A power utility that runs converter stations needs a rail-mounted ceiling inspection robot for its protection rooms. Staff now walk the rows to read lamps and meters. The robot drives to a taught place, lowers its cameras to the right height, reads in visible light and heat, and reports. People and trolleys pass beneath it, so it must stow high and stand a knock.

The utility buys by tender: lowest price that meets the table wins, and the maker must prove each line. The maker is a machine builder working in small series. It can pay for only a few simple tools, written off over three years, and assembles by hand.

Rooms are indoor and dry, at 5 to 40 °C. The track's underside hangs 600 mm below the ceiling from two fixing points 1,480 mm apart, each with four M10 anchors on a 100 mm square. Other tracks on site have bends of 300 mm radius.

| Need | Target or limit |
|---|---|
| Volume | 100 a year |
| Factory cost, with track | €9,000 |
| Travel speed | 1 m/s |
| Vertical camera travel | 1.8 m at 0.1 m/s |
| Aim | ±180° round at 60°/s, ±90° up and down at 40°/s |
| Sensor payload | 1.5 kg |
| Supply | 24 V DC, 228 W |
| Depth below track, stowed | 0.9 m |
| Width across track, between cable trays | 330 mm |
| Mass, robot and track | 45 kg |
| Side push on lowered cameras, anywhere on the run | 100 N |
| Sideways slack at lowest point | ±15 mm |
| Robot's middle past second fixing point | 0.5 m |
| Longest single piece (goods lift) | 2.6 m |
| Emergency stop | category 1, IEC 60204-1, drives dead within 2 s |

---

**What the lowered head does to everything above it**

The robot's weight is modest. The hard case is 100 N of side push on cameras hanging 2.5 m below the rail: about 252 N m of roll at the track. The second case is a stop from 1 m/s with the cameras down. If I allow 300 mm of overrun and lose 50 mm to delay, the stop needs 1²/(2 × 0.25) = 2 m/s². On a 22 kg robot that is 44 N.

**Getting 1.8 m out of 0.9 m**

A rigid mast can't stow. A scissor lift can, but every pin adds slack. Telescopic tubes are simpler, and two columns stop the platform from turning when the head pans, which one round column would not.

Each column has one fixed and six moving aluminium tubes, from 75 to 45 mm across in 5 mm steps. With 92 mm taken up by guides at every joint, the six strokes add up to 174 + 241 + 4 × 348.5 = 1,809 mm. One inner tube fewer gives 1,460 mm, which is too short. Walls are 1.2 mm, and 1.5 mm in the innermost tube, which is threaded for its foot. The push strains each column most where the second moving tube leaves the first, with about 95 N m; over 3,770 mm³ that is 25 MPa.

The guides are acetal with 0.1 mm of play. Between 20 and 40 °C a solid 72.5 mm bush would outgrow its tube by 72.5 × 87e-6 × 20 = 0.13 mm and jam, so every bush is slit by 2.5 mm.

A 3 mm steel rope runs down the middle of each column. Both wind on one 73 mm drum, so the platform stays level. The drum lies along the rail, parallel to the row of columns, and both ropes run straight to their sheaves. Set across the rail, its 314 mm shaft would leave 8 mm a side for all covers. The stroke takes 1,800/231 = 7.8 turns at 3.5 mm pitch, so each rope would wander 27 mm along a fixed drum. I let the drum slide on a ball spline, shifted one groove a turn by an M33 × 3.5 screw.

Platform, head, moving tubes and payload come to an estimated 10.8 kg, or 10.8 × 9.81 × 0.0368 = 3.9 N m at the drum. A 100 W servo with a 50:1 gearbox and a 2:1 belt is rated there at 6 N m, and turns the drum at 160°/s, which gives 103 mm/s. A separate 6 N m power-off brake on the drum shaft holds the load if the belt breaks at rest. While the lift runs this brake is open, and a belt that broke then would let the head fall. So an encoder on the shaft's end, beyond the brake, reports to the lift driver, which cuts the current of both brakes once the drum is 3° ahead of the motor or behind it, or 2 mm of rope. If the belt breaks on the way down the drum runs ahead, on the way up it falls behind. It is a capacitive one, as the brake's magnets could upset a magnetic one. How far the head drops first has to be tested, as only 6 − 3.9 = 2.1 N m is left to stop it. Each sheave hangs in a sprung rocker with a switch, which stops lowering when a rope goes slack.

**Holding on to the rail**

A rigid four-wheel carriage won't take a 300 mm bend. Two bogies 190 mm apart will, if each swivels asin(95/300) = 18.5°. Each has two polyurethane wheels on the rail's lower flange, and eight guide rollers on the edges of both flanges. The push gives each bogie 126 N m. Over 60 mm of height and two rollers that is 1.04 kN a roller, plus 25 N of the push itself on the lower ones, against 1.5 kN static. The bogie's pivot is a 20 mm alloy steel pin in two bushes 23.5 mm apart: 5.4 kN on each bush, 160 MPa in the pin's journal.

Weight alone doesn't keep the bogies down. In the 2 m/s² stop, 7.5 kg hanging 2.4 m down makes 36 N m, which shifts 190 N between bogies that carry 108 N each. So rollers also run under inward lips on the rail. The idler's are set on eccentrics. The drive bogie's are sprung to 140 N each, which also loads the driven tyres: (108 + 280) × 0.5 gives about 190 N of grip.

The travel servo gives 0.32 N m. Two 44:16 belt stages to 50 mm wheels make that 97 N before losses and 1.04 m/s; I rate it at 60 N.

The rail is one extrusion that carries the wheels, lips, hanger slot and conductor bar. The run is 2,713 mm, over the goods lift's limit, so it is two lengths with a plate below the joint and a strap above. The overhang pulls the joint open at the top, where the strap ties it. With the robot beyond the joint, the side push's 252 N m over 75 mm of height also puts 3.4 kN across the strap. Held only by its screws' friction it could slip, and its screws could work loose over people's heads. So two 4 mm dowels join it to each length, 10 mm from the joint and 30 mm apart, in holes reamed through strap and rail together. Each takes 1.7 kN across and 1.1 kN along the rail, 2.0 kN in all, or 170 MPa on the strap's 3 mm. The plate below takes the same 3.4 kN back on two M5 sunk screws a side, 2.4 kN each. It needs dowels too, which aren't in the model yet.

**Aiming the cameras**

Two pods sit on one hollow tilt shaft, one for each camera. Pan and tilt use the same drive: a 42 mm stepper, a 2:1 belt and a 50:1 worm. The worm's lead angle of 3.6° holds the head without brakes. Servos with brakes would aim more finely, but cost more and need room. An output of 2 N m asks 0.02 N m of the stepper, perhaps 0.05 with worm losses, from a motor of 0.26 N m holding torque. There is no encoder, only a home sensor, so the controller approaches each preset from one side.

**Power and leads**

Power and data come by a four-pole conductor bar and sprung shoes. A supercapacitor store bridges a bouncing shoe. The drive relay's coil is fed from before that store; otherwise the store would keep the drives alive after an emergency stop. Six metres of 4 mm cable lie coiled round the left rope, then a slip ring passes power and Ethernet into the head. The pods' leads go through the tilt shaft.

**A hundred a year**

Tools must pay for themselves over 300 robots. I make each large cover as two halves from one mould, so five moulds give all ten PC-ABS mouldings, and the differences are drilled. Other hollow shapes (tray, guards, pod caps) are printed in PA12. Frame plates are laser-cut from 6061. The edges, seats and dowel holes that align the shafts are then milled. Bogie cheeks and bases are milled, and spindles turned. Motors, brakes, bearings, belts, ball spline, collector and cameras are bought.

The winch is built first, between its side plates. The support plate with its sheaves goes on top, then the boards and bogies; the columns come up from below; then platform, head, pods and covers. The robot slides onto the rail's open end before that end's stops and cap go on. For service, four plugged screws free each face cover, and a window behind the front one reaches the boards.

**Check**

- *Travel speed:* met, 1.04 m/s. The stop is estimated at 260 mm, 285 mm with worn rollers, inside 300 mm; to be tested.
- *Vertical travel:* met, 1.8 m, at 0.1 m/s.
- *Aim:* range met, with tilt stops at ±94°. Speeds to be tested, as 60°/s asks 1,000 rpm of the stepper. Backlash is about 0.2° by estimate.
- *Payload:* met at the winch, 3.9 of 6 N m; tilt balance to be tested with the real sensors.
- *Supply:* not shown: 7.5 A for drives, 1 A for the head and platform, 1 A for the rest, 228 W in all. That is the whole limit, with nothing left to recharge the store, so the drivers' current limits must be set lower.
- *Stowed depth:* met, 0.81 m with the pods at their worst tilt.
- *Width:* met, 294 mm over the status lamps, and about 304 mm as the pods swing round.
- *Mass:* met by estimate, 38.5 kg; to be weighed.
- *Side push:* to be tested. Pivots, rollers and tubes carry it, and the strap's dowels take it across the top of the rail's joint; the plate below lacks its own. The weak spot is the overhang, where the hollow web would twist about 6° (252 N m × 0.85 m over 74,000 mm⁴) and swing the cameras nearly 0.3 m: it needs a wider web or thicker walls. The hanger is still to be worked out, with 4.7 kN on each of the shoe's two slot nuts (252 N m over 27 mm) and about 1.6 kN on each of two anchors, whose rating I must ask of the buyer.
- *Slack:* 0.1/92 at each of six joints adds up to about ±9 mm; to be tested, as play at the rail and the pivots, and bending, come on top. The pivots' 0.03 mm over 23.5 mm adds ±3 mm, and the hold-down rollers' 0.05 mm over 60 mm ±2 mm. That leaves under 1 mm for bending and the tubes' tolerance, so the bushes must fit closer.
- *Reach past the second fixing point:* met, 0.55 m where the travel limit trips; the buffers are at 0.85 m.
- *Longest piece:* met, 2,503 mm for the conductor bar's copper strips; the longer rail is 2,297 mm.
- *Bends:* to be tested. The bogies swivel far enough, and the rail clears the body's opening by about 5 mm.
- *Emergency stop:* 1.6 s by estimate; to be tested.
- *Temperature:* the slit bushes allow for 40 °C; to be tested at both ends.
- *Volume:* to be tested on a first batch, as assembly by hand sets the pace.
- *Cost:* not costed; the parts list must be priced against €9,000 before the tender. Shared moulds, one drive for pan and tilt, brakeless worms and laser-cut plates serve it.

design.py (build123d, millimetres) builds the pieces and their assembly, and ends with product, the parts list, where each made piece names the folder of its shop programs. Its other words: bodies: what moves as one, the first standing still; joins: how the copies of a body hold; joints: a tree, each at 0 in the pose drawn; stops: copies that meet at the end of a range; couples: gears, screws, belts and cables; followers: pushed along until they touch; springs: their two ends; cables: drawn only; order: each copy with the way it comes from, and how far; show: about six seconds of the product at work; stands: false if it is held, hung or bolted down; mounted: what a wall, door or bench holds; yearly: how many are made in a year; spec: the ratings, loads, sizes and flows of such a product; drives: what moves each axis; tools: tool points with their payload. Part 1 of 5:

FILE: design.py
"""Ceiling-rail inspection robot: travel on an I-rail, rope lift in two telescopic columns, pan-tilt head with two camera pods."""

import math
from collections import defaultdict
from functools import cache

from build123d import *


# Heights are measured from the rail's underside, x runs along the rail.
RAIL_Z = 771  # the rail's underside above the pods' rims
WALL, SEAM, LEAD_IN = 3, 0.3, 0.5  # covers' wall, gap between covers, chamfer at seats
DRAFT = 1
SLOPE = math.tan(math.radians(DRAFT))
SHUT_OFF = math.tan(math.radians(3))  # slope of an opening's edge, along which cavity and core shut on each other
PITCH = {3: 0.5, 4: 0.7, 5: 0.8, 6: 1, 8: 1.25, 10: 1.5}  # ISO 261 coarse
CLEAR = {3: 3.4, 4: 4.5, 5: 5.5, 6: 6.6, 8: 9}  # ISO 273 medium
# Flanged ball bearings: bore, outside, width, flange diameter, flange thickness
F698, F6901 = (8, 19, 6, 22, 1.5), (12, 24, 6, 26.5, 1.5)
F6803, F6806 = (17, 26, 5, 28, 1.1), (30, 42, 7, 45, 1.5)
# DIN 471 circlips by shaft: thickness, groove diameter, groove width, ring width, lug height
CIRCLIP = {8: (0.8, 7.6, 0.9, 1.5, 3.2), 12: (1, 11.5, 1.1, 1.8, 3.3), 20: (1.2, 19, 1.3, 2.6, 4), 30: (1.5, 28.6, 1.6, 3.5, 5)}
SEAT_FIT = 0.01  # comes off a bearing's seat, about K7; journals are on size, and flanges, shoulders and circlips locate the rings
SLIP_FIT = 0.03  # comes off a shaft under a hub
END_PLAY = 0.2  # of a shaft between two dowelled plates; one of its journals floats
DOWEL_SLOT = (1, 0.03)  # longer and wider than the second dowel of a pair, which only keeps its piece from turning
FLAT = 0.5  # depth of the flats under set screws
KEYS = {10: (3, 16, 1.8, 1.4), 12: (4, 20, 2.5, 1.8)}  # DIN 6885 A by shaft: side, length, depth in the shaft and in the hub
SHOULDER_SCREWS = {6: (5, 9.5, 10, 4.5, 3), 8: (6, 11, 13, 5.5, 4)}  # ISO 7379 by shoulder: thread, its length, head, its height, key
WASHER_T = 1.6  # ISO 7089, M6 and M8

# Track
RAIL_W, RAIL_H, RAIL_FOOT, RAIL_TOP, RAIL_WEB, RAIL_WALL = 76, 70, 6, 4.5, 20, 3
LIP_W, LIP_H, LIP_FOOT = 4, 12, 13  # the lips turn inward, as a track for the rollers that press from below
LIP_Z = RAIL_H - LIP_H
T_SLOT, T_ROOM, T_DEEP = 8.2, 14, 12.5  # groove for slot 8 nuts
RAIL_X0, SPLICE_X, RAIL_X1 = -1100, 1197, 1613
SPLICE_L, SPLICE_T, SPLICE_HOLES = 60, 6, 40
STRAP, STRAP_T, STRAP_HOLES, STRAP_DOWELS = (130, 44), 3, (-48, -18, 18, 48), (20, 30)  # ties the top of the splice, which the overhang pulls open; its dowels take the side push
STOP_L, STOP_HOLE_X, STOP_HOLE_Y = 78, 20, 19.5
BUFFER_D, BUFFER_L, OVERRUN = 15, 15, 300  # from 1 m/s, mast down, the robot stops 260 mm after the limit trips, 50 ms of delay included
END_L, END_T, END_H = 45, 4, 100
POST_X, POST, POST_WALL, CEILING_Z = (-930, 550), 60, 3, 600
SHOE_L, SHOE_H, SHOE_T, SHOE_BOLTS, SHOE_SLOT, SHOE_NUTS = 190, 70, 3, (36, 28, 42), (15, 7), 140
BACKING, BACKING_T = (44, 52), 6  # lead the pull of the rail's screws to the shoe's walls
POST_HOLE_D, POST_HOLE_Z = 12, 146
CEILING_PLATE, CEILING_T = 130, 8
POLES, POLE_PITCH, POLE_Z, BAR_DEEP, BAR_H, POLE_SLOT, COPPER_W, COPPER_Y = 4, 10, 34, 9, 44, 4.6, 5.6, 14.5
HOOK = 4  # ribs on the web that hold the conductor bar
ENTRY_L, END_FEED_L, PEG_D, PEG_L, BAR_GAP = 24, 30, 3, 12, 5  # the bar's insulating ends, and its room to grow
FEED_BOX, FEED_HOLES, FEED_Z, FEED_Y, EARTH_X = (50, 82, 28), 74, 47, 12.7, RAIL_X0 + 56

# Bogies, about their pivots with +x outboard
BOGIE_X = 95
WHEEL_D, WHEEL_W, WHEEL_Y, HUB_D = 50, 14.5, 21.5, 40
AXLE_Z = RAIL_FOOT + WHEEL_D / 2
CHEEK_Y, CHEEK_T, CHEEK_TOP = 42.3, 14, 57
CHEEK_OUT = CHEEK_Y + CHEEK_T
BASE_W, BASE_Z, BASE_T, SHAFT_WAY, SHAFT_WAY_DEEP = 36, -46, 32, 10, 2.5
BASE_SCREWS, BASE_DOWELS = [(-11, -40), (7, -40), (0, -30), (0, -19)], [(-12, -31), (9, -19)]
# The pivots are sized for a side push of 100 N on the lowered head: 126 N m each, 5.4 kN on a bush that bears 28, 160 MPa in the pin
PIVOT_BUSH = (20, 23, 11.5, 30, 1.5)  # ISO 3547 flanged bush: bore, outside, length, flange diameter, flange thickness
PIVOT_SPIGOT, PIVOT_FLANGE, PIVOT_SHIM, PIVOT_WASHER = 12, 38, (20, 28, 1), (10.5, 30, 2.5)
ROLLER_D, ROLLER_X, CHEEK_BACK, CHEEK_NECK = 22, 28, -18.5, 15  # eight guide rollers a bogie, at the edges of both flanges
LOW_ROLLER_Z, HUNG_ROLLER_Z = -3.5, 9.5  # seats of the lower ones; over the servo they hang
GUIDE_ROLLER, PINCH_ROLLER, HOLD_ROLLER = (2, 9), (1, 12), (5, 12)  # length of the stud's collar, width of the tyre
# Under the rail's lips run two rollers a bogie. The idler's lie outboard, on eccentric studs that are set to a feeler and locked
LIP_ROLLER_D, LIP_ROLLER_X, FEELER, THROW = 30, 41, 0.05, 1
HOLD_DOWN = (LIP_ROLLER_X, LIP_Z - FEELER - LIP_ROLLER_D / 2)
# The drive bogie's sit on sprung arms and press with 140 N each, 115 N after 2 mm of rail tolerance and tyre wear
PINCH, ARM_PIVOT, ARM_T, ARM_WEB, ARM_GAP = (-LIP_ROLLER_X, LIP_Z - LIP_ROLLER_D / 2), (-65, 44), 11, 4, 0.2
PINCH_STROKE, ARM_BOSS_D, ARM_BOSS_L = (-0.6, 2.4), 13, 6  # the roller's boss lies in a window of the cheek, which ends the stroke
LUG_X, LUG_Z, LUG_H, SPRING_X = (-58, -51), 16, 15, -47
SPRING_D, SPRING_WIRE, SPRING_COILS, SPRING_FREE, SPRING_BOLT = 11, 1.6, 8, 34.5, 35
SPRING_L = LUG_X[0] - SPRING_X + SPRING_BOLT - WASHER_T
SWIVEL = 0.6  # what the guide rollers allow on straight rail
CHEEK_TAPS, GUARD_HOLES = [(-12, -22), (-12, -8)], (-8, 8)
GUARD_GAP, GUARD_WALL, GUARD_FOOT = 1.5, 1.5, 3
# Toothed belts: pitch, width, pitch line to land, pitch line to back, tooth depth, pulley flange, pulley hub length
GT2, HTD3, HTD5 = (2, 6, 0.254, 0.38, 0.75, 1, 6), (3, 9, 0.381, 0.8, 1.15, 1.2, 7.5), (5, 15, 0.572, 1.1, 2.05, 1.5, 8)
# Belt stages: profile, small pulley, large pulley, belt teeth
TRAVEL_BELT, LIFT_BELT, HEAD_BELT = (HTD3, 16, 44, 72), (HTD5, 16, 32, 84), (GT2, 16, 32, 58)


def centres(stage):
    """Distance between the two shafts of a belt stage."""
    (pitch, *_), small, large, teeth = stage
    free, step = pitch * (teeth - (small + large) / 2), pitch * (large - small) / math.pi
    return (free + math.sqrt(free**2 - 2 * step**2)) / 4


def polar(radius, angle, about=(0, 0)):
    return about[0] + radius * math.cos(math.radians(angle)), about[1] + radius * math.sin(math.radians(angle))


def pitch_radius(profile, teeth):
    return profile[0] * teeth / (2 * math.pi)


def flange_radius(profile, teeth):
    return pitch_radius(profile, teeth) + 1.75


def pulley_length(profile):
    return profile[1] + 1.3 + 2 * profile[5] + profile[6]


WHEEL_BELT_ANGLE = 109
MOTOR_BELT_ANGLE = WHEEL_BELT_ANGLE + 9 * 360 / TRAVEL_BELT[2]
CROSS = polar(-centres(TRAVEL_BELT), WHEEL_BELT_ANGLE, (0, AXLE_Z))
TRAVEL_MOTOR = polar(centres(TRAVEL_BELT), MOTOR_BELT_ANGLE, CROSS)
PULLEY_Y, OUTER_PULLEY_Y, MOTOR_Y, MOUNT_T = 60.5, 81, 67, 4
SERVO, SERVO_L, SERVO_PILOT, SERVO_PCD = 40, 128, 30, 46  # 40 mm servo face
CARRIER_T, CARRIER_X, CARRIER_HOLES, COLLECTOR_RODS, COLLECTOR_COLLAR = 3, -57, 24, (-11, 11), 8
CARRIER_TAPS, CARRIER_DOWELS = [(-20, 42), (-8, 3)], [(-16, 50), (-8, 11)]
LIMIT_SENSOR, LIMIT_Y, LIMIT_L, LIMIT_TAPE, CODE_TAPE_Z = (-30, 18.5), 17, 50, (8, 1.5), 38.5  # both tapes lie on the back of the web

COLUMN_X, COLUMN_D, COLUMN_TOP, COLUMN_END = 72.5, 75, -112, -390  # the fixed tubes
SECOND_END = -457  # the first moving tubes

# Frame and winch
PLATE_T, SUPPORT_Z, DECK_Z = 6, -58, -224  # undersides
SIDE_X, SIDE_T, FRAME_Y = 114, 8, 100
SIDE_MID, SIDE_OUT = SIDE_X + SIDE_T / 2, SIDE_X + SIDE_T
SIDE_TOP_HOLES, SIDE_LOW_HOLES, SHELL_HOLES_Z = (-72, -24, 24, 72), (-72, 72), (-75, -185)
SIDE_DOWELS = (-48, 48)  # in the milled top and bottom edges
ROPE_D, ROPE_PITCH, ROPE_CIRCLE, GROOVE_DEEP = 3, 3.5, 73.6, 1.3
DRUM_D, DRUM_WAIST, DRUM_BORE, DRUM_X0, DRUM_X1, GROOVES_L = 73, 68, 63, -76, 112.5, 44
KEYHOLE_D, KEYHOLE_W, KEYHOLE_L, ROPE_STOP_D = 8, 4, 9, 7
WEB_X, WEB_T, DRUM_CAP_T, DRUM_CHAMFER = 46, 8, 2, 1.5
LOW_CAM_D, LOW_CAM_H, LOW_CAM_ARC, LOW_MARGIN, LOW_GAP = 58, 3, 60, 10, 1  # the low limit trips 10 mm of rope past the stroke
SHEAVE_D, SHEAVE_W, SHEAVE_Z, BRACKET_T = 44, 9.6, -85, 12
SHEAVE_RIM, SHEAVE_GROOVE_R, SHEAVE_FLARE, SHEAVE_KEEPER_R = 49, 1.65, 22.5, 27.5
WINCH_Y, WINCH_Z = SHEAVE_D + ROPE_CIRCLE / 2, -150
SPLINE_D, SPLINE_NUT_D, SPLINE_NUT_L, SPLINE_FLANGE, SPLINE_FLANGE_T, SPLINE_PCD = 16, 31, 50, 51, 7, 40  # ball spline LF16
TRAVERSE_D, TRAVERSE_RELIEF, TRAVERSE_END, NUT_X, NUT_D, NUT_PCD = 33, 5.5, 110, 73, 47, 40
KEEPER_D, KEEPER_R, KEEPER_ANGLES = 8, 42.9, (75, 215, 285)  # rods 2.4 mm over the drum's lands, under which no turn can cross
BRAKE_D, BRAKE_L, BRAKE_PCD, BRAKE_HUB = 60, 30, 50, 22
# The drum's encoder, on a plate over the brake, about the winch's axis: width and height, bore, shaft, plate, its screws and the plate's posts
ENCODER, ENCODER_BORE, ENCODER_D, ENCODER_PLATE_T, ENCODER_SCREWS, ENCODER_POSTS = (28, 9), 13, 8, 3, [(0, -10), (0, 10)], [(-8, -36), (-8, 36)]
ENCODER_X = SIDE_OUT + BRAKE_L + 0.5  # a washer on each post keeps the plate off the brake
ENCODER_END = ENCODER_X + ENCODER_PLATE_T + ENCODER[1] - 1
LIFT_BELT_ANGLE = 13
LIFT_MOTOR = polar(-centres(LIFT_BELT), LIFT_BELT_ANGLE, (WINCH_Y, WINCH_Z))
GEARBOX_D, GEARBOX_L, GEARBOX_PILOT, GEARBOX_PCD = 42, 62, 25, 36
DRIVER, DRIVER_Y, DRIVER_Z, DRIVER_HOLES = (56, 100, 24), (-60, 8), -150, 92
LOW_SENSOR, TOP_SENSOR, LIFT_GUARD_SCREWS = (WINCH_Y, WINCH_Z + 35), (-26, COLUMN_TOP + 5), [(-2, -134), (24, -200)]
# Each sheave hangs in a rocker. The rope's 28 N or more hold the rocker's nose on a switch; under 9 N a spring lifts it off
ROCKER_T, ROCKER_GAP, ROCKER_PIVOT, ROCKER_TAIL, ROCKER_NOSE, ROCKER_SWING = 8, 1.8, (-33, -68), -58, (36, -72), 2.5
SLACK_SPRING_X, SLACK_SPRING_D, SLACK_SPRING_WIRE, SLACK_SPRING_COILS, SLACK_SPRING_FREE, SLACK_SPRING_L = -52, 5.5, 0.8, 9, 21.5, 14
V3, V3_HOLES, V3_HINGE, V3_LEVER, V3_ROLLER, V3_SWING = (27.8, 15.9, 10.3), [(-11.1, 5.15), (11.1, -5.15)], (-11.5, 8.2), (25, 3.6), 4.8, 6.8  # V3 microswitch
PANEL_T, PANEL_Y, PANEL_W, PANEL_H, PANEL_LEG, PANEL_SCREWS = 2, -44, 216, 100, 22, (-45, 45)

# Columns
STAGES, TUBE_STEP, TUBE_WALL, LAST_WALL, TUBE_PLAY = 6, 5, 1.2, 1.5, 0.1
BUSH_L, SLEEVE_L, RING_T, BUSH_LIP, BEAD, BEAD_W, BEAD_AT, SLIT = 68, 24, 3, 2, 0.35, 2, 5, 2.5
FUNNEL_H = 3.5  # the lips of the four inner bushes cover their tubes' edges, and lead the coiled cable in
LOWERED, STROKE = 10, 1800  # how far the platform hangs below its top, and all of its stroke
COLLAR_D, COLLAR_SPIGOT, COLLAR_FLANGE, COLLAR_PCD, COLLAR_Z = 82, 80, 106, 94, (-246, -190)
FOOT_D, FOOT_T, FOOT_L, FOOT_PCD, FOOT_THREAD, FOOT_PITCH, FOOT_RELIEF = 72, 6, 22, 28, 43, 1, 2
TUBE_THREAD_L = FOOT_L - FOOT_T + 2
COIL_D, COIL_R, COIL_TURNS = 4, 16, 60  # 6 m of cable in the left column, drawn out to 2.2 m at most
COIL_TOP, COIL_LEAD, COIL_EASE, GLIDER_TURNS = -118, 8, 45, range(3, COIL_TURNS, 9)  # a glider on every ninth turn keeps the coil centred on the rope

# Body: half outline along the rail (x, z, corner radius), and the bowed faces (y, z, corner radius)
BODY_Z, BOW_R, SHELL_Y, COVER_Y, NOTCH_Z, EAR_Z, EAR_PLATE_T = -238, 800, 130, 143, 65, 68, 2
SHELL_OUTLINE = [(158, BODY_Z, 10), (183, -85, 120), (135, 134, 42), (79, 142, 5), (60, NOTCH_Z, 7)]
SHELL_FACE = [(SHELL_Y, 150, 0), (SHELL_Y, -188, 60), (SHELL_Y - 7, BODY_Z + 9, 14), (SHELL_Y - 30, BODY_Z - 14, 0)]
COVER_FACE = [(COVER_Y - 7, 46, 0), (COVER_Y - 1, 10, 30), (COVER_Y + 0.5, -85, 2000), (COVER_Y - 1, -176, 15), (COVER_Y - 8, -200, 0)]
BROW_R, BROW_FACE = 710, [(COVER_Y - 6.7, 46, 0), (COVER_Y - 0.7, 10, 30), (COVER_Y - 0.7, -1, 0), (COVER_Y + 7, -15, 0), (COVER_Y + 7, -210, 0)]  # bowed more tightly, so that its crease fades toward the middle
CHIN = [(120, -244), (182, -124)]  # outside this line the shell's lower corners are set back
RAIL_WAY = (86, -48, 28)  # half width, floor and corner radius of the opening, in which the rail swings 43 mm on a 300 mm bend
RECESS_Y, RECESS_Z, RECESS_DEEP, RECESS_BEVEL = 88, -108, 1.5, 5
COVER_SCREWS, COVER_SEAT_Y = [(x, z) for x in (-92, 92) for z in (10, -173)], 126
LAMP_D, LAMP_Z, LAMP_Y = 42, -37, 142
PATCH_D, PATCH_X, PATCH_Y = 25, (-63, -31, 31, 63), -98
TRAY, RANGER_D, RANGER_Y = (287, 160), 17, 48
TRAY_WINDOW, WINDOW_R, WINDOW_DEEP = (74, 28), 7, 1.5  # sunk into the tray; the work lamp fills its left part
WORK_LAMP, WORK_LAMP_X, WORK_LAMP_Y = (52, 28), -11, -56
TRAY_SCREWS = [(x, y) for x in (-94, 94) for y in (-56, 56)] + [(-133, 10), (133, 10)]
TRAY_DRAINS = [(-130, -4), (130, -4)]
BODY_SEAM = 0.8  # between the shells, so that each seats on the frame before they meet

# Platform, from its underside
PLATFORM_Z, PLATFORM_H, PLATFORM_Y, PLATFORM_BOW = -590, 80, 118, 620
PLATFORM_OUTLINE = [(138, 0, 4), (150, 19, 8), (148, PLATFORM_H, 8)]
PLATFORM_FACE = [(PLATFORM_Y - 1, PLATFORM_H + 5, 0), (PLATFORM_Y, 15, 9), (PLATFORM_Y - 22, -7, 0)]
FACET_R, FACET_FACE = 530, [(PLATFORM_Y + 29.6, PLATFORM_H + 5, 0), (PLATFORM_Y - 8.5, -7, 0)]  # bowed more tightly, so that it cuts a wedge off each lower corner
CAP_SEAM = [(160, 55), (64, 86)]
PAN_SCREWS, CAP_SCREWS = [(-90, -55), (90, -55)], [(-45, 68), (45, 68)]
SONAR_D, SONAR_L, SONAR_BEZEL, SONAR_Y, SONAR_Z = 14, 12, 17, 13, 40
PROBE, PROBE_D, PROBE_H = (122, -50), 17, 60
FLOOR_VENT_D, FLOOR_VENT_PCD, VENT_HOLE_D = 16, 9, 2
FLOOR_Z, FLOOR_T = -577, 5  # the plate inside
FOOT_Z = FLOOR_Z + FLOOR_T + FOOT_T

# Head
HEAD_W, HEAD_L, HEAD_TOP, HEAD_END, HEAD_R, TILT_Z = 98, 186, -643, -770, 6, -732
HEAD_SONAR = [(-12, -70), (12, -70)]
NECK_D, NECK_BORE, NECK_FLANGE, NECK_PCD, NECK_PILOT, NECK_END = 36, 22, 70, 58, 26, -692
NECK_COLLAR_D, NECK_COLLAR_Z = 40, -594
POD_X, POD_W, POD_FLAT, POD_H, POD_L, POD_WALL = 94, 76, 60, 76, 124, 2.5
POD_CAP, POD_BULGE, POD_FACE_T, GRILLE_D, GRILLE_HOLES = 6, 8, 5, 26, 30
MESH_D, MESH_PITCH = 1.8, 3.1  # the grille's holes
POD_CREASE = (35.5, 26)  # the facets along the corners keep their width, as the shell is extruded
POD_RIM, POD_PANEL, POD_PANEL_Z, POD_PANEL_DEEP = 1, (52, 16), 45, 0.6
POD_SCREWS = [(x, z) for x in (-26.5, 26.5) for z in (-32, 32)]
LENS_D, LENS_Z, AUX_D, AUX_Z, CAMERA_HOLES = 34, 8, 14, -23, 46
THERMAL_L, ZOOM_L = 78, 92  # the cameras
# Inside the head
TOP_Z, TOP_W, TOP_L = -657, 82, 160
HOUSING_D, HOUSING_FLANGE, HOUSING_PCD, HOUSING_Z, SEAL_D, SEAL_ROOM = 54, 69, 62, (-670, -646), 47, 9
TILT_CHEEK_X, TILT_CHEEK_T, TILT_CHEEK_Y, TILT_CHEEK_END = 31, 10, (-49, 19), -764
TILT_CHEEK_TOP_HOLES, TILT_CHEEK_DOWELS, HEAD_TOP_SCREW = (-40, 14), (-33, 7.5), (28, 70)
HEAD_SIDE_SCREW = (43, -703)  # behind the pods, and free when they stand upright
TILT_D, TILT_BORE, TILT_END, TILT_PORT_X, TILT_PORT_D = 20, 11, 70, 13.5, 10
TILT_CAM_X, TILT_CAM_T, TILT_CAM_R, TILT_CAM_HUB, TILT_STOP, TILT_PIN_D, TILT_PIN_R = -22.5, 8, 22, 29, 94, 5, 19
POD_LEAD_D, POD_LEAD_R, POD_CLIP = 2.5, 19, (13, TILT_Z + 24)  # the pods' leads lie round the shaft in a loose coil
POD_SEAT_X, POD_HUB_D, POD_FLANGE, POD_FLANGE_T, POD_PCD, POD_SET_X = 57, 26, 44, 6, 35, 65.5
MODULE, WORM_D, WORM_L, WHEEL_TEETH, WHEEL_FACE, WHEEL_HUB_L, BACKLASH = 1, 16, 20, 50, 8, 7.5, 0.06
WORM_Y, WORM_Z, EAR_X, EAR_T = (WORM_D + MODULE * WHEEL_TEETH) / 2, 26, 19, 6
DISC_SPRING, DISC_FREE, DISC_L = (8.2, 16, 0.4), 0.9, 0.6  # DIN 2093 C 16; two in series load each worm's bearings with 140 N
STEPPER, STEPPER_L, STEPPER_HOLES, STEPPER_PILOT = 42.3, 34, 31, 22  # NEMA 17
STEPPER_Y, WORM_PULLEY_X, DRIVE_HOLES = WORM_Y + centres(HEAD_BELT), 28, [(-14, 37), (14, 37)]
DRIVE_DOWELS = [(-22, 29), (22, 42)]

# Boards: size, hole pattern, and the plugs on them
BOARD_T, STANDOFF, SHORT_STANDOFF, LONG_STANDOFF, POST_R = 1.6, 10, 5, 25, 3
MAIN_BOARD, MAIN_HOLES, MAIN_AT = (130, 84), (122, 76), (38, -112)
MAIN_PLUGS = {"rail": (-46, 33), "mast": (-22, 33), "reader": (-2, 33), "travel": (18, 33), "lift": (44, 33), "computer": (-45, -24), "home": (54, -22), "slack": (54, -12), "modem": (-47, -34),
              "store": (-49, -4), "shunt": (54, 14), "ends": (-29, -34), "low": (-17, -34), "work lamp": (-7, -34), "left speaker": (2, -34), "right speaker": (11, -34), "ranger": (22, -34), "front lamp": (33, -34), "rear lamp": (42, -34)}
SENSOR_BOARD, SENSOR_HOLES, SENSOR_Y = (104, 50), (96, 42), 66
SENSOR_PLUGS = {"mast": (-31, -18), "head": (-4, -18), "switch": (27, -18), "rear left": (-36, 19), "front left": (-22, 19), "probe": (0, 19), "front right": (22, 19), "rear right": (36, 19)}
HEAD_BOARD, HEAD_HOLES, HEAD_BOARD_Z = (84, 52), (72, 42), -738
HEAD_PLUGS = {"neck": (-21, 21), "pan": (-5, 21), "tilt": (7, 21), "pan home": (17, 21), "tilt home": (27, 21), "right pod": (-24, -21), "left pod": (-10, -21), "right sonar": (10, -21), "left sonar": (22, -21)}
MODEM, MODEM_HOLES, MODEM_AT = (66, 50, 22), 58, (-70, -128)
STORE, STORE_HOLES, STORE_AT = (52, 88, 32), 80, (8, -110)  # the supercapacitor store, on the panel's back
RESISTOR, RESISTOR_HOLES, RESISTOR_Y = (80, 23, 16), 72, 55.5  # the braking resistor, under the support plate, which is its heat sink
SWITCH, SWITCH_HOLES, SWITCH_Y = (78, 42, 16), 70, -66
MAST_HOLE = (-COLUMN_X, MAIN_AT[1] + MAIN_PLUGS["mast"][1])
# P-clips by the cable that they hold: where it lies, and the side of the screw
CLIP_T, CLIPS = 1.2, {4: (-COLUMN_X, 56, 1), 5: (-27, -51, 1), 6: (-38, -51, -1), 8: (96, 56, 1)}

UP, DOWN, LEFT, RIGHT, FRONT, BACK = (0, 0, 1), (0, 0, -1), (-1, 0, 0), (1, 0, 0), (0, -1, 0), (0, 1, 0)
ON_FLOOR, HANGING = (Align.CENTER, Align.CENTER, Align.MIN), (Align.CENTER, Align.CENTER, Align.MAX)


# Sketches and features that many pieces share


def at(x, y, z, axis=UP, along=None):
    """A place whose z points along axis."""
    return Location(Plane((x, y, z), x_dir=along or (BACK if abs(axis[0]) > 0.9 else RIGHT), z_dir=axis))


def grid(w, h):
    return [(x, y) for x in (-w / 2, w / 2) for y in (-h / 2, h / 2)]


def circle_of(pcd, count, first=0):
    return [polar(pcd / 2, first + k * 360 / count) for k in range(count)]


def outline(corners, mirrored=False, inset=0):
    """A polygon of (x, y) or (x, y, corner radius); mirrored adds the half at -x."""
    corners = [(*c, 0)[:3] for c in corners]
    if mirrored:
        corners += [(-x, y, r) for x, y, r in corners[::-1] if x]
    if sum(a[0] * b[1] - a[1] * b[0] for a, b in zip(corners, corners[1:] + corners[:1])) < 0:
        corners.reverse()
    with BuildSketch() as sketch:
        Polygon(*[c[:2] for c in corners], align=None)
        for x, y, r in corners:
            if r:
                fillet(sketch.vertices().sort_by_distance((x, y, 0))[0], r)
        if inset:
            offset(amount=-inset)
    return sketch.sketch


def turned(*profile):
    """Revolves a profile of (diameter, z) about z."""
    revolve(Plane.XZ * outline([(d / 2, z) for d, z in profile]), axis=Axis.Z)


def block(x, y, z, mode=Mode.ADD):
    with Locations((sum(x) / 2, sum(y) / 2, sum(z) / 2)):
        Box(abs(x[1] - x[0]), abs(y[1] - y[0]), abs(z[1] - z[0]), mode=mode)


def boss(places, d, height):
    with Locations(*places):
        Cylinder(d / 2, height, align=ON_FLOOR)


def drill(places, d, depth):
    with Locations(*places):
        Cylinder(d / 2, depth, align=HANGING, mode=Mode.SUBTRACT)


def tap(places, d, depth):
    """A blind thread, drilled three pitches deeper."""
    drill(places, d, depth)
    drill(places, d - PITCH[d], depth + 3 * PITCH[d])


def dowel_holes(pairs, d, depth):
    """Through a plate, for each pair of dowels: a hole, and a slot that points at it."""
    drill([(*hole, depth) for hole, _ in pairs], d, depth)
    with BuildSketch() as slots:
        for (x0, y0), (x, y) in pairs:
            with Locations((x, y)):
                SlotOverall(d + DOWEL_SLOT[0], d + DOWEL_SLOT[1], rotation=math.degrees(math.atan2(y - y0, x - x0)))
    extrude(slots.sketch, amount=depth, mode=Mode.SUBTRACT)


def cone(places, mouth, d):
    with Locations(*places):
        Cone(d / 2, mouth / 2, (mouth - d) / 2, align=HANGING, mode=Mode.SUBTRACT)


def countersink(places, d, depth, above=0):
    """For an ISO 10642 screw; in a sloping face the cone begins above the head."""
    drill(places, CLEAR[d], depth)
    cone([place * Pos(0, 0, above) for place in places] if above else places, 2.24 * d + 2 * above, CLEAR[d])


def seat(place, d, depth, lead_in=LEAD_IN):
    """A reamed or bored through hole with a lead-in at both ends."""
    drill([place], d, depth)
    cone([place, place * at(0, 0, -depth, DOWN)], d + 2 * lead_in, d)


def groove(d, z0, z1, less=0):
    """The profile of a circlip's groove in a shaft of that diameter."""
    return [(d - less, z0), (CIRCLIP[d][1], z0), (CIRCLIP[d][1], z1), (d - less, z1)]


def on(points, z):
    return [(x, y, z) for x, y in points]


def clip_screw(d):
    x, y, side = CLIPS[d]
    return x + side * (d / 2 + 8), y


def round_both(a, ra, b, rb):
    """Two circles and what lies between their tangents."""
    line, spread = math.degrees(math.atan2(b[1] - a[1], b[0] - a[0])), math.degrees(math.acos((ra - rb) / math.dist(a, b)))
    a1, b1, b2, a2 = polar(ra, line + spread, a), polar(rb, line + spread, b), polar(rb, line - spread, b), polar(ra, line - spread, a)
    with BuildSketch() as sketch:
        with BuildLine():
            Line(b1, a1)
            ThreePointArc(a1, polar(-ra, line, a), a2)
            Line(a2, b2)
            ThreePointArc(b2, polar(rb, line, b), b1)
        make_face()
    return sketch.sketch


def hood(*rooms):
    """A guard, open at z = 0, over rooms of (centre, radius, centre, radius, height)."""
    for more, mode in ((GUARD_GAP + GUARD_WALL, Mode.ADD), (GUARD_GAP, Mode.SUBTRACT)):
        for a, ra, b, rb, height in rooms:
            extrude(round_both(a, ra + more, b, rb + more), amount=height + more, dir=UP, mode=mode)

# Track


def rail_section():
    half, web, room = RAIL_W / 2, RAIL_WEB / 2, T_ROOM / 2
    under, edge = RAIL_H - RAIL_TOP, BAR_H / 2
    hook = [(web, edge + 2.2), (web + HOOK, edge + 2.2), (web + HOOK, edge - 2), (web + 2.2, edge - 2), (web + 2.2, edge), (web, edge)]
    with BuildSketch() as section:
        add(outline([(half, 0, 0.5), (half, RAIL_FOOT, 0.5), (web, RAIL_FOOT), *[(y, POLE_Z - z) for y, z in hook], *[(y, POLE_Z + z) for y, z in hook[::-1]], (web, under),
                     (half - LIP_W, under), (half - LIP_W, LIP_Z + LIP_W), (half - LIP_FOOT, LIP_Z + LIP_W, 0.5), (half - LIP_FOOT, LIP_Z, 0.5), (half, LIP_Z, 0.5), (half, RAIL_H, 0.5),
                     (T_SLOT / 2, RAIL_H), (T_SLOT / 2, under), (room, under), (room, RAIL_H - T_DEEP)], mirrored=True))
        add(outline([(web - RAIL_WALL, RAIL_FOOT, 2), (web - RAIL_WALL, RAIL_H - T_DEEP - RAIL_WALL, 2)], mirrored=True), mode=Mode.SUBTRACT)  # hollow web
    return section.sketch


def rail(length):
    """From the splice at x = 0 to an end of the run."""
    with BuildPart() as p:
        extrude(Plane.YZ * rail_section(), amount=length)
        drill([at(SPLICE_HOLES / 2, y, 0, DOWN) for y in (-SPLICE_HOLES / 2, SPLICE_HOLES / 2)], 5, RAIL_FOOT)
        drill([(length - STOP_HOLE_X, y, RAIL_H) for y in (-STOP_HOLE_Y, STOP_HOLE_Y)], CLEAR[6], RAIL_TOP)
        drill([(STRAP_DOWELS[0] / 2, k * STRAP_DOWELS[1] / 2, RAIL_H) for k in (-1, 1)], 4, RAIL_TOP)  # reamed together with the strap
    return p.part


BAR_X = (RAIL_X0 + STOP_L + BAR_GAP + END_FEED_L, RAIL_X1 - STOP_L - BAR_GAP - ENTRY_L)
BAR_ANCHOR_X = BAR_X[0] - END_FEED_L + 6


def make_long_rail():
    with BuildPart() as p:
        add(rail(SPLICE_X - RAIL_X0))
        drill([at(SPLICE_X - BAR_ANCHOR_X, RAIL_WEB / 2, POLE_Z, BACK)], 3, RAIL_WALL)  # anchors the conductor bar
    return p.part


def make_short_rail():
    return rail(RAIL_X1 - SPLICE_X)


def make_splice_plate():
    with BuildPart() as p:
        with BuildSketch():
            RectangleRounded(SPLICE_L, RAIL_W, 2)
        extrude(amount=SPLICE_T)
        countersink(on(grid(SPLICE_HOLES, SPLICE_HOLES), SPLICE_T), 5, SPLICE_T)
    return p.part


def make_splice_strap():
    with BuildPart() as p:
        with BuildSketch():
            RectangleRounded(*STRAP, 4)
            with Locations(*grid(*STRAP_DOWELS)):
                Circle(2, mode=Mode.SUBTRACT)
            with Locations(*[(x, 0) for x in STRAP_HOLES]):
                Circle(CLEAR[8] / 2, mode=Mode.SUBTRACT)
        extrude(amount=STRAP_T)
    return p.part


def buffer_seat(hand, z):
    return at(-STOP_L, hand * (WHEEL_Y + WHEEL_W / 2), z, LEFT)


def stop_block(hand):
    """Fills one side of the rail at its end, and carries a buffer: low for a driven wheel, high for a hold-down roller."""
    low, high, inner, outer = RAIL_FOOT + 0.3, RAIL_H - RAIL_TOP, RAIL_WEB / 2 + HOOK + 0.3, RAIL_W / 2
    with BuildPart() as p:
        extrude(Plane.YZ * outline([(hand * y, z) for y, z in [(inner, low), (outer, low), (outer, LIP_Z - 0.3), (outer - LIP_FOOT - 0.3, LIP_Z - 0.3), (outer - LIP_FOOT - 0.3, high), (inner, high)]]), amount=-STOP_L)
        tap([(-STOP_HOLE_X, hand * STOP_HOLE_Y, high)], 6, 18)
        tap([buffer_seat(hand, z) for z in (AXLE_Z, PINCH[1])], 4, 12)
    return p.part


def make_left_stop():
    return stop_block(1)


def make_right_stop():
    return stop_block(-1)


def make_end_cap():
    with BuildPart() as p:
        extrude(Plane.XZ * outline([(0, 0), (END_T, 0), (END_T, END_H), (END_T - END_L, END_H), (END_T - END_L, RAIL_H), (0, RAIL_H)]), amount=RAIL_W / 2, both=True)
        screws = [(-STOP_HOLE_X, y, END_H) for y in (-STOP_HOLE_Y, STOP_HOLE_Y)]
        drill(screws, CLEAR[6], END_H - RAIL_H)
        drill(screws, 11, 10)
    return p.part


POLE_ROWS = [(k - (POLES - 1) / 2) * POLE_PITCH for k in range(POLES)]
FEED_SCREWS = [at(END_T, 0, FEED_Z + k * FEED_HOLES / 2, RIGHT) for k in (-1, 1)]


def make_feed_cap():
    """The left end cap; it carries the feed box and lets the four cores through"""
    with BuildPart() as p:
        add(make_end_cap())
        drill([at(END_T, FEED_Y, POLE_Z + z, RIGHT) for z in POLE_ROWS], 3.5, END_T)
        tap(FEED_SCREWS, 4, 8)
    return p.part


SHOE_HOLES = [(x, SHOE_BOLTS[2] + z) for x, z in grid(*SHOE_BOLTS[:2])]
POST_Z = RAIL_H + 2 * SHOE_T + 1


def make_hanger_shoe():
    half = POST / 2
    with BuildPart() as p:
        extrude(Plane.YZ * outline([(half + SHOE_T, 0, 2 * SHOE_T), (half + SHOE_T, SHOE_H), (half, SHOE_H), (half, SHOE_T, SHOE_T)], mirrored=True), amount=SHOE_L / 2, both=True)
        extrude(Plane.XZ * outline([(SHOE_L / 2, 0), (SHOE_L / 2, 18), (half + 2, 44), (half + 2, SHOE_H, 4)], mirrored=True), amount=POST, both=True, mode=Mode.INTERSECT)
        with BuildSketch(Plane.XZ):
            with Locations(*SHOE_HOLES):
                SlotOverall(*SHOE_SLOT)
        extrude(amount=POST, both=True, mode=Mode.SUBTRACT)
        drill([(x, 0, SHOE_T) for x in (-SHOE_NUTS / 2, SHOE_NUTS / 2)], CLEAR[8], SHOE_T)
    return p.part


def make_backing_plate():
    with BuildPart() as p:
        with BuildSketch():
            RectangleRounded(*BACKING, 4)
            Circle(CLEAR[8] / 2, mode=Mode.SUBTRACT)
        extrude(amount=BACKING_T)
    return p.part


def make_hanger_post():
    with BuildPart() as p:
        with BuildSketch():
            RectangleRounded(POST, POST, 4)
            RectangleRounded(POST - 2 * POST_WALL, POST - 2 * POST_WALL, 4 - POST_WALL, mode=Mode.SUBTRACT)
        extrude(amount=CEILING_Z - CEILING_T - POST_Z)
        drill([at(x, -POST, z + RAIL_H - POST_Z, FRONT) for x, z in SHOE_HOLES], CLEAR[6], 2 * POST)
        drill([at(POST, 0, POST_HOLE_Z - POST_Z, RIGHT)], POST_HOLE_D, 2 * POST)
    return p.part


def make_ceiling_plate():
    with BuildPart() as p:
        with BuildSketch():
            RectangleRounded(CEILING_PLATE, CEILING_PLATE, 10)
            with GridLocations(100, 100, 2, 2):
                Circle(5.5, mode=Mode.SUBTRACT)  # M10 anchors
        extrude(amount=CEILING_T)
    return p.part


# Bogies


CHEEK_NOSE = ROLLER_X + 8
CHEEK_LEDGE = [(CHEEK_NOSE, LOW_ROLLER_Z, 2), (CHEEK_NECK, LOW_ROLLER_Z, 5.5), (CHEEK_NECK, 19, 8)]  # round a lower guide roller
CHEEK_BROW = [(CHEEK_NOSE, 40, 4), (CHEEK_NOSE, CHEEK_TOP, 2)]


def cheek_plate(corners, ledges):
    """Drawn in the plane of the belts: y is the height. ledges: the x of the lower rollers that stand."""
    with BuildPart() as p:
        extrude(outline(corners), amount=CHEEK_T)
        seat(at(0, AXLE_Z, CHEEK_T), F6901[1] - SEAT_FIT, CHEEK_T)
        drill(on(BASE_SCREWS, CHEEK_T), CLEAR[5], CHEEK_T)
        dowel_holes([BASE_DOWELS], 4, CHEEK_T)
        tap([at(x, LOW_ROLLER_Z, CHEEK_T / 2, BACK) for x in ledges], 6, 10)
        drill([at(x, CHEEK_TOP, CHEEK_T / 2, BACK) for x in ledges], 6, CHEEK_TOP - LOW_ROLLER_Z)  # the lower roller's thread is cut in line, through the upper one's
    return p.part


HOLD_STUD = (HOLD_DOWN[0] + THROW, HOLD_DOWN[1])


def make_bogie_cheek():
    horn, side = HOLD_STUD[0] + 9, [(BASE_W / 2, BASE_Z, 2), (BASE_W / 2, -30, 8), (CHEEK_NOSE, -18, 4), *CHEEK_LEDGE]
    with BuildPart() as p:
        add(cheek_plate([*side, (horn, 34, 6), (horn, CHEEK_TOP, 6), *[(-x, z, r) for x, z, r in (side + CHEEK_BROW)[::-1]]], (-ROLLER_X, ROLLER_X)))
        drill([(*HOLD_STUD, CHEEK_T)], 8, CHEEK_T)
        drill(on(CARRIER_TAPS + CARRIER_DOWELS, CHEEK_T), 4, CHEEK_T)
    return p.part


def make_drive_cheek():
    horn, (down, up) = ARM_PIVOT[0] - 9, PINCH_STROKE
    inboard = [(SPRING_X, CHEEK_TOP, 10), (horn, 52, 6), (horn, 35, 6), (SPRING_X, 27, 5.5), (SPRING_X, HUNG_ROLLER_Z, 2),  # on a bend the horn swings in under the rail's lip
               (-CHEEK_NECK - 1, HUNG_ROLLER_Z, 3.2), (-CHEEK_NECK - 1, -12, 3.2), (CHEEK_BACK, -15, 2), (CHEEK_BACK, BASE_Z, 2)]
    with BuildPart() as p:
        add(cheek_plate([*inboard, (CHEEK_NOSE, BASE_Z, 10), *CHEEK_LEDGE, *CHEEK_BROW], (ROLLER_X,)))
        seat(at(*CROSS, CHEEK_T), F698[1] - SEAT_FIT, CHEEK_T)
        drill(on(CHEEK_TAPS, CHEEK_T), 4, CHEEK_T)
        drill([(*ARM_PIVOT, CHEEK_T)], 8, CHEEK_T)
        drill([(PINCH[0], PINCH[1] + (down + up) / 2, CHEEK_T)], ARM_BOSS_D + up - down, CHEEK_T)
        tap([at(-ROLLER_X, CHEEK_TOP, CHEEK_T / 2, BACK), at(-ROLLER_X, HUNG_ROLLER_Z, CHEEK_T / 2, FRONT)], 6, 10)
        tap([at(SPRING_X, LUG_Z, CHEEK_T / 2, LEFT)], 5, 11)
        tap([at(x, CHEEK_TOP, CHEEK_T / 2, BACK) for x in GUARD_HOLES], 4, 9)
    return p.part


def make_rear_pinch_arm():
    """Drawn as the cheek is; its back is z = 0. Its lug reaches under the cheek's horn, its boss into the window."""
    (x, y), (u, v), (x0, x1), low = ARM_PIVOT, PINCH, LUG_X, LUG_Z - LUG_H / 2
    with BuildPart() as p:
        extrude(outline([(x - 8, y + 8, 7), (x - 8, y - 6, 8), (x0 - 3, low, 4), (x1, low, 2), (x1, v - 12, 6), (u + 8, v - 7, 7), (u + 8, v + 8, 7)]), amount=-ARM_T)
        drill([(u, v, 0)], LIP_ROLLER_D + 2, ARM_T - ARM_WEB)
        boss([at(u, v, -ARM_T, DOWN)], ARM_BOSS_D, ARM_BOSS_L)
        with BuildSketch(Plane.XY.offset(-ARM_T)):
            with Locations(((x0 + x1) / 2, LUG_Z)):
                RectangleRounded(x1 - x0, LUG_H, 2)
        extrude(amount=-CHEEK_T)
        drill([(x, y, 0), (u, v, 0)], 6, ARM_T + ARM_BOSS_L)
        drill([at(x0, LUG_Z - 0.4, -ARM_T - ARM_GAP - CHEEK_T / 2, LEFT)], 8, x1 - x0)
    return p.part


def make_front_pinch_arm():
    return mirror(make_rear_pinch_arm(), Plane.XY)


def make_pinch_spring():
    return make_ring(SPRING_D - 2 * SPRING_WIRE, SPRING_D, SPRING_L)


def make_bogie_base():
    with BuildPart() as p:
        Box(BASE_W, 2 * CHEEK_Y, BASE_T, align=ON_FLOOR)
        z = CROSS[1] - BASE_Z
        block((BASE_W / 2 - SHAFT_WAY_DEEP, BASE_W), (-CHEEK_Y, CHEEK_Y), (z - SHAFT_WAY / 2, z + SHAFT_WAY / 2), Mode.SUBTRACT)  # room for the cross shaft
        seat(at(0, 0, BASE_T), PIVOT_BUSH[1], BASE_T, PIVOT_BUSH[4])
        tap([at(x, k * CHEEK_Y, z - BASE_Z, (0, k, 0)) for x, z in BASE_SCREWS for k in (-1, 1)], 5, 13)
        drill([at(x, k * CHEEK_Y, z - BASE_Z, (0, k, 0)) for x, z in BASE_DOWELS for k in (-1, 1)], 4, 12)
    return p.part


PIVOT_SHIM_Z = BASE_Z + BASE_T + PIVOT_BUSH[4]


def make_pivot_pin():
    """Stands on the support plate at z = 0. The robot hangs by its circlip and a shim on the upper bush's flange."""
    d, foot = PIVOT_BUSH[0], SUPPORT_Z + PLATE_T
    journal, low, clip = d - SLIP_FIT, BASE_Z - PIVOT_BUSH[4] - END_PLAY - foot, PIVOT_SHIM_Z + PIVOT_SHIM[2] - foot
    with BuildPart() as p:
        turned((0, -22), (8, -22), (10, -21), (10, -PLATE_T - 1), (7.8, -PLATE_T - 1), (7.8, -PLATE_T + 2.15), (PIVOT_SPIGOT, -PLATE_T + 2.15), (PIVOT_SPIGOT, 0), (PIVOT_FLANGE, 0), (PIVOT_FLANGE, low),
               (journal + 1, low), (journal, low + 0.5), *groove(d, clip, clip + CIRCLIP[d][2], SLIP_FIT), (journal, clip + 3), (d - 1, clip + 3.5), (0, clip + 3.5))
    return p.part


AXLE_END = PULLEY_Y + pulley_length(HTD3)


def make_wheel_hub():
    """Hub and live axle in one; z is the distance from the rail's middle."""
    d, face, shoulder, clip = F6901[0], WHEEL_Y + WHEEL_W, CHEEK_Y - F6901[4], CHEEK_OUT + F6901[4]
    with BuildPart() as p:
        turned((0, WHEEL_Y), (HUB_D - 1, WHEEL_Y), (HUB_D, WHEEL_Y + 0.5), (HUB_D, face - 0.5), (HUB_D - 1, face), (24, face), (15, shoulder - 2), (15, shoulder), (d, shoulder),
               *groove(d, clip, clip + CIRCLIP[d][2]), (d, PULLEY_Y), (8, PULLEY_Y), (8, AXLE_END - 0.5), (7, AXLE_END), (0, AXLE_END))
        block((4 - FLAT, 5), (-5, 5), (AXLE_END - 8, AXLE_END), Mode.SUBTRACT)
    return p.part


CROSS_END = OUTER_PULLEY_Y + pulley_length(HTD3)


def make_cross_shaft():
    d, clip = F698[0], CHEEK_OUT + F698[4]
    with BuildPart() as p:
        turned((0, -AXLE_END), (d - 1, -AXLE_END), (d, 0.5 - AXLE_END), *groove(d, -clip - CIRCLIP[d][2], -clip), *groove(d, clip, clip + CIRCLIP[d][2]), (d, CROSS_END - 0.5), (d - 1, CROSS_END), (0, CROSS_END))
        block((d / 2 - FLAT, d), (-d, d), (-AXLE_END, 8 - AXLE_END), Mode.SUBTRACT)
        block((d / 2 - FLAT, d), (-d, d), (AXLE_END - 8, CROSS_END), Mode.SUBTRACT)
    return p.part


SERVO_SCREWS = [polar(SERVO_PCD / 2, a) for a in (135, 315)]
MOUNT_SCREWS = [polar(SERVO_PCD / 2, a, TRAVEL_MOTOR) for a in (135, 315)]


def make_motor_mount():
    """Stands on a cheek; the slots under its screws tighten the belt."""
    x, y = TRAVEL_MOTOR
    high = MOTOR_Y + MOUNT_T - CHEEK_OUT
    with BuildPart() as p:
        extrude(outline([(x - 22, y - 21, 4), (x + 22, y - 21, 2), (x + 22, -31, 5.5), (-6, -28, 2), (-6, -2.5, 3), (x + 19, -2.5, 3), (x + 14, y + 22, 6), (x - 22, y + 22, 4)]), amount=high)
        block((x - 30, x + 23.5), (-60, 10), (0, high - MOUNT_T), Mode.SUBTRACT)
        drill([(x, y, high)], SERVO_PILOT, high)
        drill(on(MOUNT_SCREWS, high), CLEAR[4], high)
        with BuildSketch():
            with Locations(*CHEEK_TAPS):
                SlotCenterToCenter(1.5, CLEAR[4])
        extrude(amount=high, mode=Mode.SUBTRACT)
    return p.part


CARRIER_SCREWS = [(CARRIER_X + x, POLE_Z) for x in (-CARRIER_HOLES / 2, CARRIER_HOLES / 2)]


def make_carrier_plate():
    """Dowelled to the idler. On one side it carries the collector, by its two collars; on the other the code reader and the travel limit."""
    end, low, high = CARRIER_X - 20, 10, CHEEK_TOP - 1
    with BuildPart() as p:
        extrude(outline([(-2, -3, 3), (-2, 16, 3), (-15, 20, 8), (-15, 40, 8), (-10, 46, 3), (-10, high, 3), (end, high, 4), (end, low, 4), (-CHEEK_NECK, low, 3), (-CHEEK_NECK, -3, 3)]), amount=CARRIER_T)
        drill(on(CARRIER_TAPS + CARRIER_SCREWS, CARRIER_T), CLEAR[4], CARRIER_T)
        dowel_holes([CARRIER_DOWELS], 4, CARRIER_T)
        drill([(CARRIER_X, POLE_Z + z, CARRIER_T) for z in COLLECTOR_RODS], COLLECTOR_COLLAR, CARRIER_T)
        drill([(*LIMIT_SENSOR, CARRIER_T)], 8.5, CARRIER_T)
    return p.part


SMALL_R, LARGE_R = (flange_radius(HTD3, teeth) + 0.5 for teeth in TRAVEL_BELT[1:3])


def bogie_guard(*rooms):
    """Lies on a cheek's outer face, and hangs from its top."""
    with BuildPart() as p:
        block((-14, 14), (AXLE_Z + LARGE_R - 3, CHEEK_TOP + GUARD_FOOT), (0, 6))
        block((-14, 14), (CHEEK_TOP, CHEEK_TOP + GUARD_FOOT), (1 - CHEEK_T, 0))
        hood(((0, AXLE_Z), LARGE_R, CROSS, SMALL_R, AXLE_END - CHEEK_OUT), *rooms)
        block((CHEEK_NECK, CHEEK_NOSE + 6), (LOW_ROLLER_Z, LOW_ROLLER_Z + 13), (0, 5), Mode.SUBTRACT)  # room for the lower guide roller
        drill(on(BASE_SCREWS, 6), 10, 6)
        drill([at(x, CHEEK_TOP + GUARD_FOOT, -CHEEK_T / 2, BACK) for x in GUARD_HOLES], CLEAR[4], GUARD_FOOT)
    return p.part

def make_front_guard():
    high = CROSS_END - CHEEK_OUT
    with BuildPart() as p:
        add(bogie_guard((CROSS, LARGE_R, TRAVEL_MOTOR, SMALL_R + 1, high - HTD3[6]), (CROSS, 12, (CROSS[0] - 6, CROSS[1]), 12, high)))
        block((-80, -4), (-60, 3), (0, MOTOR_Y + MOUNT_T + 6 - CHEEK_OUT), Mode.SUBTRACT)  # room for the motor mount
        block((-80, 80), (-60, SUPPORT_Z + PLATE_T + 1.5), (0, high + 5), Mode.SUBTRACT)  # the support plate closes it below
        block((0, 32), (-60, -46), (0, high - HTD3[6] + GUARD_GAP), Mode.SUBTRACT)
    return p.part


def make_rear_guard():
    return mirror(bogie_guard(), Plane.XY)


# Frame

ROCKER_X = COLUMN_X - 5  # the face that carries the sheave
BRACKET_X = ROCKER_X - ROCKER_T - ROCKER_GAP - BRACKET_T / 2
BRACKET_HOLES = (-43, 14)
PANEL_SCREW_Y = PANEL_Y - PANEL_LEG + 7
RESISTOR_SCREWS = [(k * RESISTOR_HOLES / 2, RESISTOR_Y) for k in (-1, 1)]
FRAME_DOWELS = [[(x, y) for y in SIDE_DOWELS[::-1]] for x in (-SIDE_MID, SIDE_MID)]


def make_support_plate():
    with BuildPart() as p:
        with BuildSketch():
            RectangleRounded(2 * SIDE_OUT + 6, 2 * FRAME_Y, 3)
            RectangleRounded(80, 84, 10, mode=Mode.SUBTRACT)
            with GridLocations(106, 160, 2, 2):
                RectangleRounded(92, 22, 8, mode=Mode.SUBTRACT)
        extrude(amount=PLATE_T)
        for x in (-BOGIE_X, BOGIE_X):
            seat(at(x, 0, PLATE_T), PIVOT_SPIGOT, PLATE_T)
        countersink([(x, y, PLATE_T) for x in (-SIDE_MID, SIDE_MID) for y in SIDE_TOP_HOLES], 4, PLATE_T)  # the bogies swivel over them
        dowel_holes(FRAME_DOWELS, 3, PLATE_T)
        drill(on(RESISTOR_SCREWS, PLATE_T), 3, PLATE_T)
        countersink([(x, SHEAVE_D / 2 + y, PLATE_T) for x in (-BRACKET_X, BRACKET_X) for y in BRACKET_HOLES], 4, PLATE_T)
        drill(on([(x, PANEL_SCREW_Y) for x in PANEL_SCREWS] + [clip_screw(d) for d in (5, 6, 8)], PLATE_T), 4, PLATE_T)
    return p.part


COLLAR_SCREWS = circle_of(COLLAR_PCD, 4, 45)


def make_deck_plate():
    with BuildPart() as p:
        with BuildSketch():
            add(outline([(SIDE_OUT + 2, -82, 6), (SIDE_OUT + 2, -30, 10), (141, -10, 6), (141, 10, 6), (SIDE_OUT + 2, 30, 10), (SIDE_OUT + 2, 82, 6)], mirrored=True))
            with Locations((-COLUMN_X, 0), (COLUMN_X, 0)):
                Circle(COLLAR_SPIGOT / 2 + 0.15, mode=Mode.SUBTRACT)
            RectangleRounded(44, 70, 10, mode=Mode.SUBTRACT)
            with GridLocations(0, 116, 1, 2):
                RectangleRounded(150, 26, 10, mode=Mode.SUBTRACT)
        extrude(amount=PLATE_T)
        drill([(c + x, y, PLATE_T) for c in (-COLUMN_X, COLUMN_X) for x, y in COLLAR_SCREWS], CLEAR[5], PLATE_T)
        drill([(x, y, PLATE_T) for x in (-SIDE_MID, SIDE_MID) for y in SIDE_LOW_HOLES], CLEAR[4], PLATE_T)
        dowel_holes(FRAME_DOWELS, 3, PLATE_T)
        drill(on(TRAY_SCREWS, PLATE_T), 3, PLATE_T)
    return p.part


def side_plate(windows):
    """Drawn upright: x is the robot's y, y its height. Carries one bearing of the winch."""
    low = DECK_Z + PLATE_T
    with BuildPart() as p:
        with BuildSketch():
            add(outline([(FRAME_Y - 12, low), (FRAME_Y, low + 20), (FRAME_Y, SUPPORT_Z)], mirrored=True))
            for x0, x1, y0, y1 in windows:
                with Locations(((x0 + x1) / 2, (y0 + y1) / 2)):
                    RectangleRounded(x1 - x0, y1 - y0, 7, mode=Mode.SUBTRACT)
        extrude(amount=SIDE_T)
        seat(at(WINCH_Y, WINCH_Z, SIDE_T), F6901[1] - SEAT_FIT, SIDE_T)
        tap([at(x, SUPPORT_Z, SIDE_T / 2, BACK) for x in SIDE_TOP_HOLES], 4, 9)
        tap([at(x, low, SIDE_T / 2, FRONT) for x in SIDE_LOW_HOLES], 4, 9)
        drill([at(x, y, SIDE_T / 2, way) for x in SIDE_DOWELS for y, way in ((SUPPORT_Z, BACK), (low, FRONT))], 3, 8)
        tap([at(k * FRAME_Y, y, SIDE_T / 2, (k, 0, 0)) for y in SHELL_HOLES_Z for k in (-1, 1)], 4, 9)
    return p.part


KEEPERS = [polar(KEEPER_R, a, (WINCH_Y, WINCH_Z)) for a in KEEPER_ANGLES]
GEARBOX_SCREWS = circle_of(GEARBOX_PCD, 4, LIFT_BELT_ANGLE)  # between and beside the belt's spans, where a driver passes


def make_motor_side():
    with BuildPart() as p:
        add(side_plate([(-82, -8, -150, -76), (4, 60, -126, -76)]))
        with BuildSketch():  # slots tighten the belt
            with Locations(LIFT_MOTOR):
                SlotCenterToCenter(1.5, GEARBOX_PILOT + 0.4, rotation=LIFT_BELT_ANGLE)
                with Locations(*GEARBOX_SCREWS):
                    SlotCenterToCenter(1.5, CLEAR[4], rotation=LIFT_BELT_ANGLE)
        extrude(amount=SIDE_T, mode=Mode.SUBTRACT)
        drill([(*LOW_SENSOR, SIDE_T)], 8, SIDE_T)  # M8 x 1
        drill(on(LIFT_GUARD_SCREWS, SIDE_T), 4, SIDE_T)
        countersink([at(x, y, 0, DOWN) for x, y in KEEPERS], 4, SIDE_T)
    return p.part


def make_lift_guard():
    """Lies on the outer face of the motor side."""
    with BuildPart() as p:
        extrude(round_both(LIFT_GUARD_SCREWS[0], 5.5, LIFT_GUARD_SCREWS[1], 5.5), amount=GUARD_FOOT, dir=UP)
        hood(((WINCH_Y, WINCH_Z), flange_radius(HTD5, LIFT_BELT[2]), LIFT_MOTOR, GEARBOX_D / 2 + 1, pulley_length(HTD5) + 1))
        drill(on(LIFT_GUARD_SCREWS, GUARD_FOOT), CLEAR[4], GUARD_FOOT)
        mirror(about=Plane.XY, mode=Mode.REPLACE)
    return p.part


NUT_SCREWS, NUT_DOWELS, BRAKE_SCREWS = circle_of(NUT_PCD, 2, 90), circle_of(NUT_PCD, 2, 135), circle_of(BRAKE_PCD, 3, 60)
DRIVER_SCREWS = [(y, DRIVER_Z + k * DRIVER_HOLES / 2) for y in DRIVER_Y for k in (-1, 1)]


def make_nut_side():
    with BuildPart() as p:
        add(side_plate([(-82, 60, -94, -74), *[(y - 22, y + 22, DRIVER_Z - 36, DRIVER_Z + 36) for y in DRIVER_Y]]))
        about_winch = lambda points: [(WINCH_Y + x, WINCH_Z + y, SIDE_T) for x, y in points]
        countersink(about_winch(NUT_SCREWS) + on(KEEPERS, SIDE_T), 4, SIDE_T)
        drill(about_winch(NUT_DOWELS + ENCODER_POSTS), 3, SIDE_T)
        drill(on(DRIVER_SCREWS, SIDE_T) + about_winch(BRAKE_SCREWS), 4, SIDE_T)
    return p.part


def make_encoder_plate():
    """Stands on two posts beside the drum brake; the shaft's end comes through it."""
    t = ENCODER_PLATE_T
    with BuildPart() as p:
        with BuildSketch():
            with Locations((-2, 0)):
                RectangleRounded(28, 82, 4)
        extrude(amount=t)
        drill([(0, 0, t)], ENCODER_D + 2, t)
        drill(on(ENCODER_POSTS, t), CLEAR[3], t)
        countersink([at(x, y, 0, DOWN) for x, y in ENCODER_SCREWS], 3, t)
    return p.part


PANEL_POSTS = [(MAIN_AT[0] + x, MAIN_AT[1] + z) for x, z in grid(*MAIN_HOLES)]
MODEM_SCREWS = [(MODEM_AT[0] + k * MODEM_HOLES / 2, MODEM_AT[1]) for k in (-1, 1)]
STORE_SCREWS = [(STORE_AT[0], STORE_AT[1] + k * STORE_HOLES / 2) for k in (-1, 1)]


def make_board_panel():
    """Hangs under the support plate, which is z = 0."""
    t = PANEL_T
    with BuildPart() as p:
        extrude(Plane.YZ * outline([(0, 0, 2 * t), (-PANEL_LEG, 0), (-PANEL_LEG, -t), (-t, -t, t), (-t, -PANEL_H), (0, -PANEL_H)]), amount=PANEL_W / 2, both=True)
        drill([(x, PANEL_SCREW_Y - PANEL_Y, 0) for x in PANEL_SCREWS], CLEAR[4], t)
        drill([at(x, -t, z - SUPPORT_Z, FRONT) for x, z in PANEL_POSTS + MODEM_SCREWS + STORE_SCREWS], 4.2, t)  # M3 clinch nuts
        drill([at(MAST_HOLE[0], -t, MAST_HOLE[1] - SUPPORT_Z, FRONT)], 12.2, t)  # M12 cable gland
        block((-PANEL_W, MAST_HOLE[0]), (-t, 0), [MAST_HOLE[1] - SUPPORT_Z + k * (COIL_D + 1) / 2 for k in (-1, 1)], Mode.SUBTRACT)  # the cable goes in sideways, with its gland and plugs on
    return p.part


# Winch, about its axis: z is the robot's x

DRUM_SCREWS = circle_of(SPLINE_PCD, 4, 45)
TRAVERSE_X, TRAVERSE_T = WEB_X + WEB_T + SPLINE_FLANGE_T, 6
GROOVE_ZONES = [(DRUM_X0, DRUM_X0 + GROOVES_L), (DRUM_X1 - GROOVES_L, DRUM_X1)]
GROOVE_TIP, GROOVE_ANGLE = 1.6, 60
ANCHOR_TURNS = 9.75
ANCHORS = [x + ANCHOR_TURNS * ROPE_PITCH for x in (-COLUMN_X, COLUMN_X)]
